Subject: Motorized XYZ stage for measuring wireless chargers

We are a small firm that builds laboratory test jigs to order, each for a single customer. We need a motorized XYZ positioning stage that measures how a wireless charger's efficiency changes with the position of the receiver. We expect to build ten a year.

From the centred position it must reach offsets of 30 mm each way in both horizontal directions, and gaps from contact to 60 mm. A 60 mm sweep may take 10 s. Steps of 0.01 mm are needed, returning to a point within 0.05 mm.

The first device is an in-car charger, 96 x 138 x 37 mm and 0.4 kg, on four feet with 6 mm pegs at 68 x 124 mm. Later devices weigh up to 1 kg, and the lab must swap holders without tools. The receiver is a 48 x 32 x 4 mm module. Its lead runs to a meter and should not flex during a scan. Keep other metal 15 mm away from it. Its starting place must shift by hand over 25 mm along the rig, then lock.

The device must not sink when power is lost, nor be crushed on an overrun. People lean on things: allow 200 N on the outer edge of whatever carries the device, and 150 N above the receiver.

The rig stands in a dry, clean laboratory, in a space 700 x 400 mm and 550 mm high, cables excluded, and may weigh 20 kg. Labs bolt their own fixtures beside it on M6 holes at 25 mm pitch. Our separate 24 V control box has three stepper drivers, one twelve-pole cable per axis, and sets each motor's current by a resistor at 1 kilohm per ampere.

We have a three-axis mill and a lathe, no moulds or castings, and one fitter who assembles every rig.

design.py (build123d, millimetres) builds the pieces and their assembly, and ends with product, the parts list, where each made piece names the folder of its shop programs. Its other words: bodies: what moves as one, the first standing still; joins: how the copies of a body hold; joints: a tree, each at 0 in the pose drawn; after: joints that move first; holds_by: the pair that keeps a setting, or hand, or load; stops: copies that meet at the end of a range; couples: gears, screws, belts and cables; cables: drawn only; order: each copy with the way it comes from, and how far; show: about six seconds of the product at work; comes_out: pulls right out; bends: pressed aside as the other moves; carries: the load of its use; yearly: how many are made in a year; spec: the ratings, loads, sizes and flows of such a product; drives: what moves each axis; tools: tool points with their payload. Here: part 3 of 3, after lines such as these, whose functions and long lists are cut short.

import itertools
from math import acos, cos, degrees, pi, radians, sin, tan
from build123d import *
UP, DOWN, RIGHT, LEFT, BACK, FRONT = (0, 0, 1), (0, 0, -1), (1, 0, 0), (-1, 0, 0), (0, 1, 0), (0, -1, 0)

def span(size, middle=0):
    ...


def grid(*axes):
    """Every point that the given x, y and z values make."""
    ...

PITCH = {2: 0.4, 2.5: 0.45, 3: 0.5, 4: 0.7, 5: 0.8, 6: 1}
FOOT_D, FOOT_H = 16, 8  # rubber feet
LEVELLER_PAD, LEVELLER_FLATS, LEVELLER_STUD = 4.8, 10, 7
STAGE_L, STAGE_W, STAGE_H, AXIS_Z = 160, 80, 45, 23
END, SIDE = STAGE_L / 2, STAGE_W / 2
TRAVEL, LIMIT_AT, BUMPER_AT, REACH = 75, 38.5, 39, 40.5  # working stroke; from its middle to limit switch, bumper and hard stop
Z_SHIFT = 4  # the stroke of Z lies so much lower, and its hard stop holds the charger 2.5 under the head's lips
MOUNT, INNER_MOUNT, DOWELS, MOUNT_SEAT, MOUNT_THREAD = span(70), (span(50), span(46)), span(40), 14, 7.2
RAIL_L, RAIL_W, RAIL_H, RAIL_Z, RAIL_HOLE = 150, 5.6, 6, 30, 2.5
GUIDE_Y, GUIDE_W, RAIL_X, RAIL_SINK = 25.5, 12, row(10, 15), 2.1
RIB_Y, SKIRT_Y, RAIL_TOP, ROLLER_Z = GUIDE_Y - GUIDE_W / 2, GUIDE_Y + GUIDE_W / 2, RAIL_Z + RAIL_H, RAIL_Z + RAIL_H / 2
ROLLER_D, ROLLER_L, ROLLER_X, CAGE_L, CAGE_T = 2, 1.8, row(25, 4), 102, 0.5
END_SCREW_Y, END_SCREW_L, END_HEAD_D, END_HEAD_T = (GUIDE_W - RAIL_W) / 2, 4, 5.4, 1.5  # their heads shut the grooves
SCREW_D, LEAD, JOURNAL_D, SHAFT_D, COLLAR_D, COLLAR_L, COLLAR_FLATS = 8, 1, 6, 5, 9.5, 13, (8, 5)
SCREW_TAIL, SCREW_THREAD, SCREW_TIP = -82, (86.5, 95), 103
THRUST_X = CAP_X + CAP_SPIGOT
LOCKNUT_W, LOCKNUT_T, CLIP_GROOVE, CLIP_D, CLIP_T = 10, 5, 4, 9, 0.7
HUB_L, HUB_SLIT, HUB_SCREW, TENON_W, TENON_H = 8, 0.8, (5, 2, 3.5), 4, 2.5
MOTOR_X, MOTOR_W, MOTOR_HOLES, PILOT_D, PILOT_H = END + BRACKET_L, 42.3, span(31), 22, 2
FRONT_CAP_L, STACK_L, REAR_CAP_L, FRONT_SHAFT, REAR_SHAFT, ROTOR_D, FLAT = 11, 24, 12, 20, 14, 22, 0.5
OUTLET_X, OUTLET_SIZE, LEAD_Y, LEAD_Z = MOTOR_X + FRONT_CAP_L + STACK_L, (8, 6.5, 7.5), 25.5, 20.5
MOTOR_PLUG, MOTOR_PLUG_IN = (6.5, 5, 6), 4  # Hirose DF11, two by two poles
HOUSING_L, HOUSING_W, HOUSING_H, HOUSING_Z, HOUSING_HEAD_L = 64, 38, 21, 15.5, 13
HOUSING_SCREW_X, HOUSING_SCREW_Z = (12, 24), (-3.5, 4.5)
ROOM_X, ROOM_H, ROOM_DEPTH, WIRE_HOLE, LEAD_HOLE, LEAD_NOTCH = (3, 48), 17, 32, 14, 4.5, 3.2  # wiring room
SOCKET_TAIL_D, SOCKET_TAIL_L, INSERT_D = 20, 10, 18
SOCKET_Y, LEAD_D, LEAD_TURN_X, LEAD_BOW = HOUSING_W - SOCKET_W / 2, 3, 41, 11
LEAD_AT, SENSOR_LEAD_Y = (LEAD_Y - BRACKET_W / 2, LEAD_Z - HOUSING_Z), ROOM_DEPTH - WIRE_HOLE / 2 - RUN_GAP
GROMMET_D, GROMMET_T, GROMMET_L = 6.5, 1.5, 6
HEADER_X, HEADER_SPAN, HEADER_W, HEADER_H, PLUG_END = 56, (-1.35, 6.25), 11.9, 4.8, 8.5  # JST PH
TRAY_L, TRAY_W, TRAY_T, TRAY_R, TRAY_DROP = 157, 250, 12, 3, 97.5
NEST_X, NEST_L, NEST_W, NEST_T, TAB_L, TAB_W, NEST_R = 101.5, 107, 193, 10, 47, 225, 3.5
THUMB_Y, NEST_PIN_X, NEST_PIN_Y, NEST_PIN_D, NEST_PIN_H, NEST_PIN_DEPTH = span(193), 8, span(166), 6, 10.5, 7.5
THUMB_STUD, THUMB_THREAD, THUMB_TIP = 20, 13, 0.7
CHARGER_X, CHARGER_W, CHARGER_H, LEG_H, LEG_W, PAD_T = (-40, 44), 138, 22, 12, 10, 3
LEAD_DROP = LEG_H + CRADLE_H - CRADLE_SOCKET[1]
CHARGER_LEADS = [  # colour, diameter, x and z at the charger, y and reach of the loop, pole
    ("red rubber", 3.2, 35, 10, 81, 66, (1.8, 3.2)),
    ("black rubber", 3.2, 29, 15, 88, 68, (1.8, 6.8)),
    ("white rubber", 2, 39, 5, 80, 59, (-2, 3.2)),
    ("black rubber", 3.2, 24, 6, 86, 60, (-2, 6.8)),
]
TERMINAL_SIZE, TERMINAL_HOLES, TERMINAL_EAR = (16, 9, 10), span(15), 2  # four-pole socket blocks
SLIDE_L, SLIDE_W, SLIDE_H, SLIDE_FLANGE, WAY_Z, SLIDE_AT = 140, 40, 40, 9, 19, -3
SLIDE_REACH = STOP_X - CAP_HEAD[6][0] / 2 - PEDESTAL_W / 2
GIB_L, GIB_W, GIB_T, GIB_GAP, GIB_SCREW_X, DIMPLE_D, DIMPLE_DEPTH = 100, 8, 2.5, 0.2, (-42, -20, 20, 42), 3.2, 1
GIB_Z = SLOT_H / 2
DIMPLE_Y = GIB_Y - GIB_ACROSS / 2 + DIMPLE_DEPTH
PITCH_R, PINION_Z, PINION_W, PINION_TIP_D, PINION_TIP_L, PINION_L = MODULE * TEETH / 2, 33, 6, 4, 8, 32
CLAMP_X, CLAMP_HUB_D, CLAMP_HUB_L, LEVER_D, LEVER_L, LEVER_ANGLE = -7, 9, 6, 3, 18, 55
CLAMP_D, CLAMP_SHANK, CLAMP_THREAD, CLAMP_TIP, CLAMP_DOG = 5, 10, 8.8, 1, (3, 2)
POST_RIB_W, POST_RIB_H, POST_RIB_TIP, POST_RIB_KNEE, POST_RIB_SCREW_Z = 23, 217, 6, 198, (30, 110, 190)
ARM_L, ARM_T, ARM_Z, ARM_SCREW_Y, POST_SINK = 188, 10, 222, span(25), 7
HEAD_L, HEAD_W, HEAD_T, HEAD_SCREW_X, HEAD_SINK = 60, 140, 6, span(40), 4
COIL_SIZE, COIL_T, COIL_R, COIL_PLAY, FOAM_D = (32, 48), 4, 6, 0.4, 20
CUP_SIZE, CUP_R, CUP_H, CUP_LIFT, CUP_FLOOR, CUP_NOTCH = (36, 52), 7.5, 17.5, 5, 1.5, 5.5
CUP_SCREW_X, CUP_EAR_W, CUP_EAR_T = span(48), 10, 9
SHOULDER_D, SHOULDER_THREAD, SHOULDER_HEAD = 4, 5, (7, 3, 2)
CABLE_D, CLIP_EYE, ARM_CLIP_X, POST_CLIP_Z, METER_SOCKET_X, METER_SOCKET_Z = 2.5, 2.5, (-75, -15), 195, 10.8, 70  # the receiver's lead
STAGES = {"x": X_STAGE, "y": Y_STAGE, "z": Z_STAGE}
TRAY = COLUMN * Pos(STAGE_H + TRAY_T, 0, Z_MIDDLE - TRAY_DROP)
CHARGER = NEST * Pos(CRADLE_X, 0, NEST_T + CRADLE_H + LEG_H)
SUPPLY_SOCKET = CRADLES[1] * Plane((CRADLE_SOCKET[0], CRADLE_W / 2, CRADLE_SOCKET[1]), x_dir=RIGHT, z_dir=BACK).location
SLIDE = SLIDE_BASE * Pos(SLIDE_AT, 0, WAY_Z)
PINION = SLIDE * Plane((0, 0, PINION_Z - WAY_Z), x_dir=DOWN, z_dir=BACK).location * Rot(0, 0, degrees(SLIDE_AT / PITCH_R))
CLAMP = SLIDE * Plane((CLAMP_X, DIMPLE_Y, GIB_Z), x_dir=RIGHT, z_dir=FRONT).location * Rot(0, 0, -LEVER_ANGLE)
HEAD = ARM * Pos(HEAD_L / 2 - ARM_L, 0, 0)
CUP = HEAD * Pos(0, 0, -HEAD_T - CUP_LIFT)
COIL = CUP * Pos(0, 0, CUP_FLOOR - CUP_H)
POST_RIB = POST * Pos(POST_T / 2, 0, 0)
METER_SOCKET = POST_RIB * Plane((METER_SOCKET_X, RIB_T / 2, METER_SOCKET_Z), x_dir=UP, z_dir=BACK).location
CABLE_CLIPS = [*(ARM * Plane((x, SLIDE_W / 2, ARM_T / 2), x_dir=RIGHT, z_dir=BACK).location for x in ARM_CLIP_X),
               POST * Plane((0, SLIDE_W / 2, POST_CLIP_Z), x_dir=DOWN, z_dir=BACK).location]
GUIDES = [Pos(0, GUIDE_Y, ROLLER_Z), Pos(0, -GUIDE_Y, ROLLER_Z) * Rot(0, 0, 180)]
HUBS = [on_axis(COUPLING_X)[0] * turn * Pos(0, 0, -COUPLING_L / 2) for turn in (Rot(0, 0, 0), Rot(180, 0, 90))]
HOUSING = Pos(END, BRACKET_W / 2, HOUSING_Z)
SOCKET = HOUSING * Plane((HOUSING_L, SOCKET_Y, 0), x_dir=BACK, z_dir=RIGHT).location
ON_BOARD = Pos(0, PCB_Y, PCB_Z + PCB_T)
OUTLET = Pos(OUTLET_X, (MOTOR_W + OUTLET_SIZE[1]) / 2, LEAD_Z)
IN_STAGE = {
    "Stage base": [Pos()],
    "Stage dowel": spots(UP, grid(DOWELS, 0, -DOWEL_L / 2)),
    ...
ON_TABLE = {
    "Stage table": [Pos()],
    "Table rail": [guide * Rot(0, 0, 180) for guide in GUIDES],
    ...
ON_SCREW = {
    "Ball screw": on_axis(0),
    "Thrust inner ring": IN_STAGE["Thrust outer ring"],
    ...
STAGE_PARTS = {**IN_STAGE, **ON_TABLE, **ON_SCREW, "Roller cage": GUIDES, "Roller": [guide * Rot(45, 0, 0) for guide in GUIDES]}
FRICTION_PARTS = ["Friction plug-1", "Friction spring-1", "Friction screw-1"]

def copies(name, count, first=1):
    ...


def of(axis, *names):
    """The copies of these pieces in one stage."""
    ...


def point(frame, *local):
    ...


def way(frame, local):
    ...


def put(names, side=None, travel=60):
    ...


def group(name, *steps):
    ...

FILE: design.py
def stage_order(axis):
    """A stage is built, preloaded and aligned on the bench, and then bolted down through its table."""
    stage = STAGES[axis]

    def fit(side, *names, travel=60, some=slice(None)):
        return put([f"@{axis} {names[0][1:]}"] if names[0][0] == "@" else of(axis, *names)[some], side and way(stage, side), travel)

    def run_out(x):
        return {"aside": {**{copy: way(stage, (x, 0, 0)) for copy in of(axis, *ON_TABLE)},
                          **{copy: way(stage, (x / 2, 0, 0)) for copy in of(axis, "Roller cage", "Roller")}}}

    bearings, motor_screws = zip(of(axis, "Thrust outer ring"), of(axis, "Thrust inner ring")), of(axis, "Motor screw")
    at_tail, at_motor = slice(2), slice(2, None)
    return [
        group(f"{axis} spindle", fit(None, "Ball screw", "Ball nut"), fit(RIGHT, "Nut block", travel=130)),
        group(f"{axis} tail", fit(None, "Tail block"), fit(LEFT, "Tail outer ring", "Tail inner ring")),
        group(f"{axis} coupling", fit(None, "Coupling hub", "Coupling disc"),
              *(put(screw, way(stage * hub, BACK)) for screw, hub in zip(of(axis, "Hub screw"), HUBS))),
        group(f"{axis} motor", fit(None, "Motor front", "Motor stator", "Motor rear", "Motor outlet", "Motor rotor"), fit(RIGHT, "Motor tie screw")),
        group(f"{axis} drive", fit(None, "Motor bracket"), *(put(list(rings), way(stage, LEFT)) for rings in bearings),
              fit(LEFT, "Bearing cap"), fit(LEFT, "Cap screw"), fit(LEFT, "@spindle"),
              fit(RIGHT, "Bearing spacer", travel=70), fit(RIGHT, "Locknut"),
              *(put(piece, way(stage, FRONT)) for piece in FRICTION_PARTS if axis == "z"),
              fit(RIGHT, "@coupling"), fit(RIGHT, "@motor"), put(motor_screws[1::2], way(stage, LEFT)),
              {"put": motor_screws[::2], "path": [way(stage, (-12, 0, 0)), way(stage, (0, 0, -30))]},
              fit(RIGHT, "Knob"), fit(UP, "Knob screw")),
        group(f"{axis} carriage", fit(None, "Stage table"), fit(DOWN, "Table rail"), fit(UP, "Table rail screw"),
              fit(RIGHT, "Table end screw", some=at_motor)),
        group(f"{axis} board", fit(None, "Sensor board"), fit(UP, "Slot sensor"), fit(UP, "Board header")),
        group(f"{axis} socket", fit(None, "Socket shell", "Socket insert"), fit(LEFT, "Current resistor")),
        group(f"{axis} housing", fit(None, "Socket housing"), fit(RIGHT, "@socket"), fit(RIGHT, "Socket screw"),
              fit(RIGHT, "Lead grommet"), fit(LEFT, "Slit grommet")),
        group(f"{axis} stage", fit(None, "Stage base"), fit(UP, "Bumper"),
              fit(UP, "Base rail"), fit(UP, "Base rail screw"), fit(RIGHT, "Base end screw", some=at_motor),
              fit(UP, "@drive"), fit(DOWN, "Block screw", some=at_motor), fit(UP, "@carriage"), fit(LEFT, "Roller cage", "Roller", travel=140),
              fit(LEFT, "Base end screw", some=at_tail), fit(LEFT, "Table end screw", some=at_tail), fit(FRONT, "Preload screw", travel=30),
              # The tail of the channel is still open, so a straight driver reaches the nut's flange
              fit(UP, "Nut block screw"), fit(LEFT, "Flange screw", travel=80),
              fit(LEFT, "@tail"), fit(DOWN, "Block screw", some=at_tail), fit(UP, "Circlip"),
              fit(BACK, "Sensor rail"), fit(BACK, "Sensor rail screw"), fit(UP, "@board"), fit(UP, "Board screw"),
              fit(BACK, "@housing"), fit(BACK, "Housing screw"),
              *({"put": of(axis, plug), "path": [way(stage, (pull, 0, 0)), way(stage, (0, 0, 40))]} for plug, pull in (("Board plug", 8), ("Motor plug", -8))),
              fit(UP, "Flag"), fit(BACK, "Flag screw", travel=30), fit(BACK, "Sensor cover", travel=30), fit(BACK, "Cover screw", travel=30)),
        fit(UP, "Stage dowel"), fit(UP, "@stage"),
        *({**fit(UP, "Stage screw", some=pair), **run_out(x)} for pair, x in zip((at_tail, at_motor), MOUNT)),
    ]


def stroke(axis):
    """From hard stop to hard stop."""
    return list(span(2 * REACH, -Z_SHIFT if axis == "z" else 0))


def guides(axis):
    """The names of each guide's two moving bodies."""
    return list(zip(copies(f"{axis} cage", len(GUIDES)), copies(f"{axis} roller", len(GUIDES))))


def stage_joints(axis, carrier):
    stage = STAGES[axis]
    along = {"on": carrier, "axis": way(stage, RIGHT)}
    overrun = {"after": {"receiver lift": stroke(axis)[1] - CONTACT_Z}} if axis == "z" else {}  # past its working stroke the pad lifts the receiver
    return [
        {"name": axis, "type": "slide", "moves": f"{axis} table", "at": point(stage, 0, 0, ROLLER_Z), "range": stroke(axis), **along, **overrun},
        *(joint for (cage, roller), place in zip(guides(axis), (stage * place for place in STAGE_PARTS["Roller"])) for joint in (
            {"name": cage, "type": "slide", "moves": cage, "at": point(place, 0, 0, 0), "range": [end / 2 for end in stroke(axis)], **along},
            {"name": roller, "type": "hinge", "on": cage, "moves": roller, "at": point(place, 0, 0, 0), "axis": way(place, UP)})),
        {"name": f"{axis} screw", "type": "hinge", "moves": f"{axis} screw", "at": point(stage, THRUST_X, 0, AXIS_Z), **along},
    ]


def stage_couples(axis):
    """The screw follows the table; each cage rolls between its rails, half as far."""
    couples = [{"follows": f"{axis} screw", "drive": axis, "ratio": -360 / LEAD, "between": of(axis, "Ball screw", "Ball nut"), "unit": True}]
    for k, ((cage, roller), hand) in enumerate(zip(guides(axis), (-1, 1))):
        for follower, ratio, rail in ((cage, 0.5, "Base rail"), (roller, hand * degrees(1 / ROLLER_D), "Table rail")):
            couples.append({"follows": follower, "drive": axis, "ratio": ratio, "between": [of(axis, "Roller")[k], of(axis, rail)[k]],
                            "friction": True, "planet": True})
    return couples


def stage_joins(axis, carrier):
    base, board, screw, rotor = of(axis, "Stage base", "Sensor board", "Ball screw", "Motor rotor")
    return [
        *([dowel, carrier, "press"] for dowel in of(axis, "Stage dowel")),
        *([bumper, base, "glue"] for bumper in of(axis, "Bumper")),
        *([part, board, "solder"] for part in of(axis, "Slot sensor", "Board header")),
        *([hub, shaft, "clamp"] for hub, shaft in zip(of(axis, "Coupling hub"), (screw, rotor))),
        [*of(axis, "Tail outer ring", "Tail block"), "press"],
        *([*of(axis, grommet, "Socket housing"), "press"] for grommet in ("Lead grommet", "Slit grommet")),
        [*of(axis, "Current resistor", "Socket insert"), "solder"],
    ]


def cable(d, finish, body, *stations):
    return {"d": d, "finish": finish, "through": [[body, point(frame, *at), way(frame, heading)] for frame, at, heading in stations]}


def stage_cables(axis, body):
    """The socket's two tails, each with its plug: the motor's turns back inside the housing, the sensors' lies in a bow between its screws."""
    stage = STAGES[axis]
    housing, socket, entry = stage * HOUSING, stage * SOCKET, LEAD_AT[0]
    turn_r = (SOCKET_Y - entry) / 2
    return [
        cable(LEAD_D, "black rubber", body, (stage * OUTLET, (MOTOR_PLUG_IN - MOTOR_PLUG[0], 0, 0), LEFT),
              (housing, (HOUSING_L - HOUSING_HEAD_L + 2 * GROMMET_T, *LEAD_AT), LEFT),
              (stage, (END + LEAD_TURN_X, LEAD_Y, LEAD_Z), LEFT), (housing, (LEAD_TURN_X - turn_r, entry + turn_r, 4), BACK),
              (housing, (LEAD_TURN_X, SOCKET_Y, 3), RIGHT), (socket, (0, 3, -SOCKET_TAIL_L), UP)),
        cable(LEAD_D, "grey rubber", body, (stage * ON_BOARD, (HEADER_X + PLUG_END, 0, HEADER_H / 2), RIGHT),
              *((housing, (x, SENSOR_LEAD_Y, 0), RIGHT) for x in (0, GROMMET_L)),
              (housing, (HOUSING_SCREW_X[1], SOCKET_Y + 2 - LEAD_BOW, sum(HOUSING_SCREW_Z) / 2), RIGHT),
              (housing, (ROOM_X[1], SOCKET_Y + 2, -2.5), RIGHT), (socket, (2, -2.5, -SOCKET_TAIL_L), UP)),
    ]


def charger_lead(finish, d, x, z, y, reach, pole):
    """From the charger's far end, in a loop beside the tray, to a pole of the supply socket."""
    return cable(d, finish, "z table", (CHARGER, (x, CHARGER_W / 2, z), BACK), (CHARGER, (CHARGER_X[1] + 3, y, z), RIGHT),
                 (CHARGER, (reach, y, (z - LEAD_DROP) / 2), DOWN), (SUPPLY_SOCKET, (TERMINAL_SIZE[0] / 2, *pole), LEFT))


def receiver_lead():
    """Out of the cup's notch, in a free bend under the head, and along arm and post."""
    in_cup = cable(CABLE_D, "black rubber", "receiver", *((COIL, (0, y / 2, COIL_T / 2), BACK) for y in (COIL_SIZE[1], CUP_SIZE[1] + 2)))
    lead = cable(CABLE_D, "black rubber", "head", (CUP, (HEAD_L / 3, HEAD_W / 3, -CUP_LIFT), RIGHT),
                 (CUP, (HEAD_L / 2 + 2 * CABLE_D, HEAD_W / 3 - CABLE_D, 0), (0.9, -0.3, 0.3)),
                 *((clip, (x, 0, CLIP_EYE), RIGHT) for clip in CABLE_CLIPS for x in span(8)),
                 (POST_RIB, (POST_RIB_W / 3, SLIDE_W / 2 + CLIP_EYE, POST_CLIP_Z - 60), DOWN),
                 (METER_SOCKET, (TERMINAL_SIZE[0] / 2, 0, TERMINAL_SIZE[2] / 2), LEFT))
    return {**lead, "through": in_cup["through"] + lead["through"]}


ALUMINIUM, ACETAL, STAINLESS, BRASS = "aluminium 6061-T6", "acetal (POM)", "stainless steel 303", "brass C360"
ANODISED = "black anodised"
MOTOR = "stepper motor NEMA 17, 42 x 47, double shaft, two-phase 1.8 deg, 24 V 1.2 A, 0.45 N m"
GUIDE = "crossed roller guide VR2-150 x 25Z"
BALL_SCREW = "ball screw 0801 C5 with flanged nut and machined ends"
COUPLING = "Oldham clamp coupling 16 x 22, bores 5 and 5"
THRUST = "angular contact ball bearing 706, 6 x 17 x 6, of a matched pair (DB) with light preload"
RECEPTACLE = "circular flange socket, shell 21, 12 poles, 5 A"
CONNECTOR = "JST PH connector, 5 poles, 2 A"
DEVICE = "in-car wireless charger 12 V 15 W"
CARRIERS = {"x": ("frame", "Adapter plate-1"), "y": ("x table", "Stage table-1"), "z": ("y table", "Column-1")}
DOWEL_HOLDERS = [("Column dowel", 2, "Stage table-2"), ("Foot dowel", 2, "Column foot-1"), ("Upright dowel", 2, "Stage table-3"),
                 ("Tray dowel", 2, "Tray upright-1"), ("Nest pin", 1, "Tray-1"), ("Diamond pin", 1, "Tray-1"), ("Key pin", 1, "Nest plate-1"),
                 ("Pedestal dowel", 4, "Pedestal-1"), ("Plate dowel", 4, "Post plate-1"), ("Arm dowel", 2, "Post-1"), ("Head dowel", 2, "Arm-1")]
MM_PER_DEGREE = radians(PITCH_R)
SLIDE_RANGE = [-SLIDE_REACH - SLIDE_AT, SLIDE_REACH - SLIDE_AT]
CONTACT_Z = TRAVEL / 2 - Z_SHIFT


def made(material, finish, *names):
    return {name: {"folder": name.lower().replace(" ", "_"), "material": material, "finish": finish} for name in names}


def bought(what, *names, finish="stainless steel", **more):
    return {name: {"bought": what, "finish": finish, **more} for name in names}


def thread(male, size, start, end, pitch=None):
    return {"male": male, "d": size, "pitch": pitch or PITCH[size], "from": list(start), "to": list(end)}


END_THREADS = [thread(False, 2, (x, -END_SCREW_Y, 0), (x + inward * (END_SCREW_L + 1), -END_SCREW_Y, 0)) for x, inward in zip(span(RAIL_L), (1, -1))]

product = {
    "name": "Motorized XYZ stage for measuring wireless chargers",
    "yearly": 10,
    "pieces": {
        **made(ALUMINIUM, ANODISED, "Breadboard", "Adapter plate", "Stage base", "Stage table", "Motor bracket", "Bearing cap", "Tail block",
               "Nut block", "Knob", "Socket housing", "Sensor rail", "Column foot", "Column", "Column gusset", "Tray upright", "Nest plate",
               "Post foot", "Pedestal", "Slide base", "Post plate", "Post", "Post rib", "Arm", "Arm rib"),
        **made(ACETAL, "black plastic", "Cradle", "Head plate", "Head lip", "Receiver cup", "Friction plug"),
        **made(STAINLESS, "stainless steel", "Bearing spacer", "Pinion"),
        **made(BRASS, "brass", "Gib", "Rack", "Pinion bush"),
        **made("aluminium 5052-H32", ANODISED, "Sensor cover"),
        **made("stainless steel 304", "stainless steel", "Flag"),
        **made("FR4", "green plastic", "Sensor board"),
        "Tray": {"folder": "tray", "material": ALUMINIUM, "finish": ANODISED,
                 "threads": [thread(False, 6, (NEST_X, y, TRAY_T), (NEST_X, y, 0)) for y in THUMB_Y]},
        "Thumb screw": {"folder": "thumb_screw", "material": "free-cutting steel 11SMnPb30", "finish": "blackened steel",
                        "threads": [thread(True, 6, (0, 0, -THUMB_STUD), (0, 0, THUMB_THREAD - THUMB_STUD))]},
        "Slide table": {"folder": "slide_table", "material": ALUMINIUM, "finish": ANODISED,
                        "threads": [thread(False, CLAMP_D, (CLAMP_X, -SLIDE_W / 2, GIB_Z), (CLAMP_X, DIMPLE_Y - DIMPLE_DEPTH, GIB_Z))]},
        "Clamp screw": {"folder": "clamp_screw", "material": STAINLESS, "finish": "stainless steel",
                        "threads": [thread(True, CLAMP_D, (0, 0, CLAMP_DOG[1]), (0, 0, CLAMP_THREAD))]},
        **bought(MOTOR, "Motor front", finish="aluminium", grams=45,
                 threads=[thread(False, 3, (x, y, 0), (x, y, FRONT_CAP_L)) for x, y in grid(MOTOR_HOLES, MOTOR_HOLES)]),
        **bought(MOTOR, "Motor rear", finish="aluminium", grams=45),
        **bought(MOTOR, "Motor stator", finish="black paint", grams=185),
        **bought(MOTOR, "Motor rotor", grams=75),
        **bought(MOTOR, "Motor outlet", finish="black plastic", grams=1),
        **bought("keyed plug Hirose DF11, 4 poles, 2 A", "Motor plug", finish="black plastic", grams=0.3),
        **bought(GUIDE, "Base rail", grams=33, threads=END_THREADS),
        **bought(GUIDE, "Table rail", grams=33, threads=END_THREADS + [
            thread(False, 3, *((x, RAIL_HOLE - GUIDE_W / 2, -z) for z in span(RAIL_H))) for x in RAIL_X]),
        **bought(GUIDE, "Roller cage", grams=3),
        **bought(GUIDE, "Roller", grams=0.05),
        **bought("end stop screw M2 x 4 for size 2 roller rails", "Base end screw", "Table end screw", grams=0.4,
                 threads=[thread(True, 2, (0, 0, 0), (0, 0, -END_SCREW_L))]),
        **bought(BALL_SCREW, "Ball screw", grams=65, threads=[thread(True, JOURNAL_D, *((0, 0, z) for z in SCREW_THREAD), 0.75)]),
        **bought(BALL_SCREW, "Ball nut", grams=20),
        **bought(THRUST, "Thrust outer ring", grams=4),
        **bought(THRUST, "Thrust inner ring", grams=2),
        **bought("BEARING 686", "Tail outer ring", "Tail inner ring"),
        **bought("all-metal self-locking hexagon nut M6 x 0.75", "Locknut", grams=2.3, threads=[thread(False, JOURNAL_D, (0, 0, 0), (0, 0, LOCKNUT_T), 0.75)]),
        **bought("DIN6799 4", "Circlip"),
        **bought("compression spring, wire 0.9, outside 4.8, free length 7.5, 30 N/mm", "Friction spring", grams=0.4),
        **bought(COUPLING, "Coupling hub", finish="aluminium", grams=4,
                 threads=[thread(False, 2, *((HUB_SCREW[0], y, HUB_SCREW[2]) for y in (-HUB_SLIT / 2, -HUB_SCREW[0])))]),
        **bought(COUPLING, "Coupling disc", finish="#a8cf5a plastic", grams=1),
        **bought("polyurethane bumper 12 x 5", "Bumper", finish="black rubber", material="TPU", grams=1),
        **bought("rubber sleeve grommet 4.5 for a 3 mm lead", "Lead grommet", finish="black rubber", material="rubber", grams=0.1),
        **bought("slit rubber grommet 14 for a 3 mm lead", "Slit grommet", finish="black rubber", material="rubber", grams=0.5),
        **bought(RECEPTACLE, "Socket shell", finish="nickel", grams=25),
        **bought(RECEPTACLE, "Socket insert", finish="#9cc4e4 plastic", grams=8),
        **bought("metal film resistor 240 ohm 1% 0.125 W", "Current resistor", finish="#5b8fc7 paint", grams=0.1),
        **bought("slotted optical switch ITR9608-F, 5 V 20 mA", "Slot sensor", finish="black plastic", grams=1),
        **bought(CONNECTOR, "Board header", "Board plug", finish="white plastic", grams=0.5),
        **bought("rubber foot 16 x 8 with M6 insert", "Rubber foot", finish="black rubber", material="rubber", grams=4,
                 threads=[thread(False, 6, (0, 0, FOOT_H), (0, 0, 0))]),
        **bought("steel levelling foot 16 with M6 stud and lock nut", "Levelling foot", finish="blackened steel", grams=11,
                 threads=[thread(True, 6, (0, 0, FOOT_H), (0, 0, FOOT_H + LEVELLER_STUD))]),
        **bought(DEVICE, "Charger", finish="#3c3f44 plastic", grams=360, prop=True),
        **bought(DEVICE, "Charger pad", finish="#2c3e4c plastic", grams=40, prop=True),
        **bought("Qi extended power receiver module 48 x 32 x 4: coil, ferrite and rectifier, 12 V 1.25 A 15 W", "Receiver coil", finish="copper", grams=15),
        **bought("self-adhesive soft foam pad 20 x 20", "Foam pad", finish="black rubber", material="foam", grams=0.2),  # fitted 17 high
        **bought("nylon shoulder screw 4 x 14, M3", "Cup screw", finish="black plastic", material="PA6", grams=0.4,
                 threads=[thread(True, 3, *((0, 0, -CUP_LIFT - CUP_EAR_T - z) for z in (0, SHOULDER_THREAD)))]),
        **bought("self-adhesive cable clip 3 mm", "Cable clip", finish="black plastic", grams=0.3),
        **bought("keyed socket block, 4 poles, 5 A", "Socket block", finish="black plastic", grams=3),
        **bought("ISO2338 5x10", "Stage dowel", "Column dowel", "Foot dowel", "Upright dowel", "Tray dowel", "Pedestal dowel"),
        **bought("ISO2338 4x8", "Plate dowel", "Arm dowel", "Head dowel"),
        **bought("ISO2338 6x60", "Key pin"),
        **bought("hardened round locating pin 6 with tapered nose, ground shank 6 m6", "Nest pin", grams=3),
        **bought("hardened diamond locating pin 8 with tapered nose, ground shank 6 m6", "Diamond pin", grams=4),
        **bought("hardened stainless dowel pin 3 x 18, ISO 8734", "Clamp lever", grams=1),

        **bought("ISO4762 M2x6", "Hub screw", "Rack screw"),
        **bought("ISO4762 M2x8", "Base rail screw"),
        **bought("ISO4762 M2.5x5", "Flag screw"),
        **bought("ISO4762 M2.5x6", "Board screw"),
        **bought("ISO4762 M3x8", "Cap screw", "Motor screw", "Socket block screw"),
        **bought("ISO4762 M3x10", "Table rail screw", "Flange screw", "Nut block screw"),
        **bought("ISO4762 M3x20", "Sensor rail screw"),
        **bought("ISO4762 M3x40", "Housing screw", finish="blackened steel"),
        **bought("ISO4762 M3x35", "Motor tie screw"),  # they come with the motor, already fitted
        **bought("ISO4762 M4x12", "Block screw", "Gusset foot screw", "Upright screw", "Cradle screw", "Slide screw", "Arm rib screw",
                 "Head screw"),
        **bought("ISO4762 M4x14", "Rib foot screw"),
        **bought("ISO4762 M4x16", "Column foot screw", "Post rib screw"),
        **bought("ISO4762 M4x16", "Arm screw", finish="blackened steel"),
        **bought("ISO4762 M4x18", "Plate screw"),
        **bought("ISO4762 M4x20", "Stage screw", "Gusset screw"),
        **bought("ISO4762 M5x16", "Tray screw", "Post screw"),
        **bought("ISO4762 M5x20", "Pedestal screw"),
        **bought("ISO4762 M6x10", "Foot screw", "Stop screw", finish="blackened steel"),
        **bought("ISO4762 M6x12", "Adapter screw"),
        **bought("ISO4762 M6x16", "Column screw", "Post foot screw"),
        **bought("ISO7380 M2.5x6", "Socket screw"),
        **bought("ISO7380 M3x6", "Cover screw", finish="blackened steel"),
        **bought("ISO7380 M3x10", "Lip screw"),
        **bought("ISO7380 M6x10", "Earth screw"),  # for the bench's screening lead; the jig carries no mains
        **bought("ISO4026 M3x4", "Knob screw", finish="blackened steel"),
        **bought("ISO4026 M6x6", "Friction screw", finish="blackened steel"),
        **bought("ISO4026 M3x6", "Preload screw", "Gib screw", finish="blackened steel"),
    },
    "bodies": {
        "frame": ["Breadboard-1"],
        "x table": [*of("x", *ON_TABLE), *of("y", *IN_STAGE)],
        "y table": [*of("y", *ON_TABLE), *of("z", *IN_STAGE), "Column foot-1", "Column-1", "Column gusset-1", "Gusset foot screw-1",
                    *copies("Column dowel", 2), *copies("Foot dowel", 2), *copies("Column foot screw", 4), *copies("Column screw", 2),
                    *copies("Gusset screw", 2), *FRICTION_PARTS],
        "z table": [*of("z", *ON_TABLE), "Tray upright-1", "Tray-1", "Earth screw-1", "Nest plate-1", "Charger-1", "Charger pad-1",
                    "Socket block-1", "Nest pin-1", "Diamond pin-1", "Key pin-1",
                    *copies("Upright dowel", 2), *copies("Upright screw", 4), *copies("Tray dowel", 2), *copies("Tray screw", 5),
                    *copies("Thumb screw", 2), *copies("Cradle", 2), *copies("Cradle screw", 4), *copies("Socket block screw", 2)],
        **{f"{axis} screw": of(axis, *ON_SCREW) for axis in STAGES},
        **{body: [of(axis, name)[k]] for axis in STAGES for k, pair in enumerate(guides(axis)) for body, name in zip(pair, ("Roller cage", "Roller"))},
        "head": ["Slide table-1", "Gib-1", "Pinion bush-1", "Post plate-1", "Post-1", "Post rib-1", "Rib foot screw-1", "Arm-1", "Arm rib-1",
                 "Head plate-1", "Socket block-2", *copies("Stop screw", 2), *copies("Plate dowel", 4), *copies("Arm dowel", 2), *copies("Head dowel", 2),
                 *copies("Gib screw", 4), *copies("Plate screw", 8), *copies("Post screw", 2), *copies("Post rib screw", 3),
                 *copies("Arm screw", 4), *copies("Arm rib screw", 2), *copies("Head screw", 4), *copies("Head lip", 2),
                 *copies("Lip screw", 6), *copies("Cup screw", 2), *copies("Cable clip", 3), *copies("Socket block screw", 2, 3)],
        "receiver": ["Receiver cup-1", "Receiver coil-1", "Foam pad-1"],
        "slide knob": ["Pinion-1", "Knob-4", "Knob screw-4"],
        "clamp": ["Clamp screw-1", "Clamp lever-1"],
    },
    "joins": [
        *(join for axis, (_, carrier) in CARRIERS.items() for join in stage_joins(axis, carrier)),
        *([dowel, holder, "press"] for name, count, holder in DOWEL_HOLDERS for dowel in copies(name, count)),
        *(["Charger-1", cradle, "rests"] for cradle in copies("Cradle", 2)),
        *([clip, carrier, "glue"] for clip, carrier in zip(copies("Cable clip", 3), ("Arm-1", "Arm-1", "Post-1"))),
        ["Foam pad-1", "Receiver coil-1", "glue"],
        ["Pinion bush-1", "Slide table-1", "press"],
        ["Clamp lever-1", "Clamp screw-1", "press"],
    ],
    # The pad stays under the head's lips all the way to Z's hard stop, so X and Y have their whole stroke at every height
    "joints": [
        *(joint for axis, (body, _) in CARRIERS.items() for joint in stage_joints(axis, body)),
        {"name": "head slide", "type": "slide", "on": "frame", "moves": "head", "at": point(SLIDE, 0, 0, GIB_Z), "axis": RIGHT,
         "range": SLIDE_RANGE, "after": {"clamp": 90}, "holds_by": ["Gib-1", "Slide base-1"]},
        {"name": "receiver lift", "type": "slide", "on": "head", "moves": "receiver", "at": point(CUP, 0, 0, -CUP_EAR_T / 2), "axis": UP,
         "range": [0, CUP_LIFT], "holds_by": "load"},  # its weight and the foam keep it down until the pad meets it
        {"name": "slide knob", "type": "hinge", "on": "head", "moves": "slide knob", "at": point(PINION, 0, 0, 0), "axis": BACK,
         "range": [end / MM_PER_DEGREE for end in SLIDE_RANGE], "after": {"clamp": 90}},
        {"name": "clamp", "type": "screw", "on": "head", "moves": "clamp", "at": point(CLAMP, 0, 0, 0), "axis": FRONT,
         "pitch": PITCH[CLAMP_D], "range": [0, 3600], "comes_out": True},  # a quarter turn frees the slide
    ],
    "stops": [
        *({"joint": axis, "at": end, "between": of(axis, "Nut block", "Stage base")} for axis in STAGES for end in stroke(axis)),
        {"joint": "receiver lift", "at": 0, "between": ["Receiver cup-1", "Cup screw-1"]},
        {"joint": "receiver lift", "at": CUP_LIFT, "between": ["Receiver cup-1", "Head plate-1"]},
        *({"joint": "head slide", "at": end, "between": [screw, "Slide base-1"]} for end, screw in zip(SLIDE_RANGE, ("Stop screw-2", "Stop screw-1"))),
        {"joint": "clamp", "at": 0, "between": ["Clamp screw-1", "Gib-1"]},
    ],
    "couples": [
        *(couple for axis in STAGES for couple in stage_couples(axis)),
        {"follows": "head slide", "drive": "slide knob", "ratio": MM_PER_DEGREE, "between": ["Rack-1", "Pinion-1"]},
    ],
    "bends": [["Foam pad-1", "Head plate-1"], *([bumper, *of(axis, "Nut block")] for axis in STAGES for bumper in of(axis, "Bumper"))],
    # The resistor in each stage's socket holds its driver to 0.24 A: 0.09 N m, which stalls at 500 N through the 1 mm lead.
    # Z has no brake: its load turns the screw with 0.005 N m, a third of the motor's detent torque.
    # A hand of 200 N on the tray makes that 0.034 N m, which the friction plug holds with 0.04 N m.
    "drives": [{"joint": axis, "by": of(axis, "Motor stator", "Motor rotor"), "rated": 250, "peak": 500, "speed": speed}
               for axis, speed in zip(STAGES, (10, 10, 8))],
    "tools": [{"on": "Nest plate-1", "at": point(CHARGER, 0, 0, CHARGER_H + PAD_T), "payload_kg": 1}],
    # The control box (24 V 150 W supply, three microstep drivers, controller, and a stop button that cuts the drivers'
    # supply) is a cabinet of its own, so the wiring ends at each stage's twelve-pole socket.
    # 24 V, 0.24 A a phase, from that axis's driver: poles 1 to 4, black four-core lead of 0.25 mm2 to the motor's plug.
    # The driver's current-set input, 1 kilohm an ampere: poles 10 and 11, with the 240 ohm resistor across them.
    # 5 V, 70 mA, from the controller: poles 5 and 6, grey five-core lead to the sensor board.
    # Lower limit, home and upper limit: open collectors, 5 mA, poles 7 to 9 of the same lead, to the controller's inputs.
    # 12 V, 2 A, from a bench supply: socket block on the rear cradle, red and black leads and two signal leads to the charger.
    # 12 V, 1.25 A, from the receiver: four-core lead (power and sense) along arm and post to the socket block for the load and meter.
    "cables": [
        *(lead for axis, (body, _) in CARRIERS.items() for lead in stage_cables(axis, body)),
        *(charger_lead(*lead) for lead in CHARGER_LEADS),
        receiver_lead(),
    ],
    "order": [
        put("Breadboard-1"), put(copies("Rubber foot", 4), DOWN), put(copies("Foot screw", 4), UP), put(copies("Levelling foot", 6), DOWN),
        put("Adapter plate-1", UP), put(copies("Adapter screw", 4), UP),
        *stage_order("x"), *stage_order("y"),
        group("column foot", put("Column foot-1"), put(copies("Foot dowel", 2), UP)),
        group("column", put("Column-1"), put("Column gusset-1", LEFT), put(copies("Gusset screw", 2), RIGHT),
              put("@column foot", DOWN), put([*copies("Column screw", 2), "Gusset foot screw-1"], DOWN)),
        put(copies("Column dowel", 2), UP), put("@column", UP), put(copies("Column foot screw", 4), UP),
        *stage_order("z"),
        group("tray", put("Tray upright-1"), put(copies("Tray dowel", 2), RIGHT), put("Tray-1", RIGHT), put(copies("Tray screw", 5), LEFT),
              put(["Nest pin-1", "Diamond pin-1", "Earth screw-1"], UP)),
        put(copies("Upright dowel", 2), RIGHT), put("@tray", RIGHT), put(copies("Upright screw", 4), RIGHT),
        group("nest", put("Nest plate-1"), put("Key pin-1", UP), put(copies("Cradle", 2), UP), put(copies("Cradle screw", 4), UP),
              put("Socket block-1", BACK), put(copies("Socket block screw", 2), BACK)),
        put("@nest", UP), put(copies("Thumb screw", 2), UP), put(["Charger-1", "Charger pad-1"], UP),
        group("hand slide", put("Slide base-1"), put("Rack-1", UP), put(copies("Rack screw", 2), UP),
              put("Slide table-1", RIGHT, 110), put("Gib-1", RIGHT, 130), put([*copies("Gib screw", 4), "Clamp screw-1"], FRONT),
              put("Clamp lever-1", way(CLAMP, LEFT)), put(copies("Stop screw", 2), DOWN),
              put("Pinion-1", BACK), put("Pinion bush-1", BACK), put("Knob-4", BACK), put("Knob screw-4", way(PINION, BACK), 12)),
        group("pedestal", put("Pedestal-1"), put(copies("Pedestal dowel", 2), DOWN), put(copies("Pedestal dowel", 2, 3), UP),
              put("Post foot-1", DOWN), put(copies("Pedestal screw", 4), DOWN),
              put("@hand slide", UP), put(copies("Slide screw", 4), UP)),
        group("receiver", put("Receiver cup-1"), put("Receiver coil-1", UP), put("Foam pad-1", UP)),
        group("arm", put("Arm-1"), put("Arm rib-1", UP), put(copies("Arm rib screw", 2), DOWN),
              put(copies("Head dowel", 2), DOWN), put("Head plate-1", DOWN), put(copies("Head screw", 4), UP),
              put("Head lip-1", FRONT), put(copies("Lip screw", 3), FRONT), put("Head lip-2", BACK), put(copies("Lip screw", 3, 4), BACK),
              put("@receiver", DOWN), put(copies("Cup screw", 2), DOWN)),
        group("post plate", put("Post plate-1"), put(copies("Plate dowel", 2), DOWN), put(copies("Plate dowel", 2, 3), UP)),
        group("post", put("Post-1"), put(copies("Arm dowel", 2), LEFT), put("Post rib-1", RIGHT), put(copies("Post rib screw", 3), LEFT),
              put("@post plate", DOWN), put([*copies("Post screw", 2), "Rib foot screw-1"], DOWN)),
        put("@pedestal", UP), put(copies("Post foot screw", 4), UP), put("@post", UP), put(copies("Plate screw", 8), UP),
        put("@arm", LEFT, 15), put(copies("Arm screw", 4), RIGHT),
        put([*copies("Cable clip", 3), "Socket block-2"], BACK), put(copies("Socket block screw", 2, 3), BACK),
    ],
    "show": [
        {"move": {"x": -12, "y": -21, "z": -8}, "seconds": 2.1},
        {"move": {"x": 30, "y": 21, "z": CONTACT_Z - 1}, "seconds": 5.1},
        {"move": {"x": 0, "y": 0}, "seconds": 3},
        {"move": {"z": CONTACT_Z}, "seconds": 0.4},
    ],
    "carries": [{"on": copies("Cradle", 2), "newtons": 10}],
    "spec": {
        "grams": 14500,
        "volts": 24,
        "loads": [{"on": "Tray-1", "newtons": 200, "way": DOWN, "at": point(TRAY, TRAY_L - TRAY_R, 0, TRAY_T)},  # a hand leans on it
                  {"on": "Arm-1", "newtons": 150, "way": DOWN, "at": point(HEAD, 0, 0, ARM_T)}],
        "mates": [["Motor bracket-1", "NEMA 17"], ["Breadboard-1", "M6"]],
    },
}
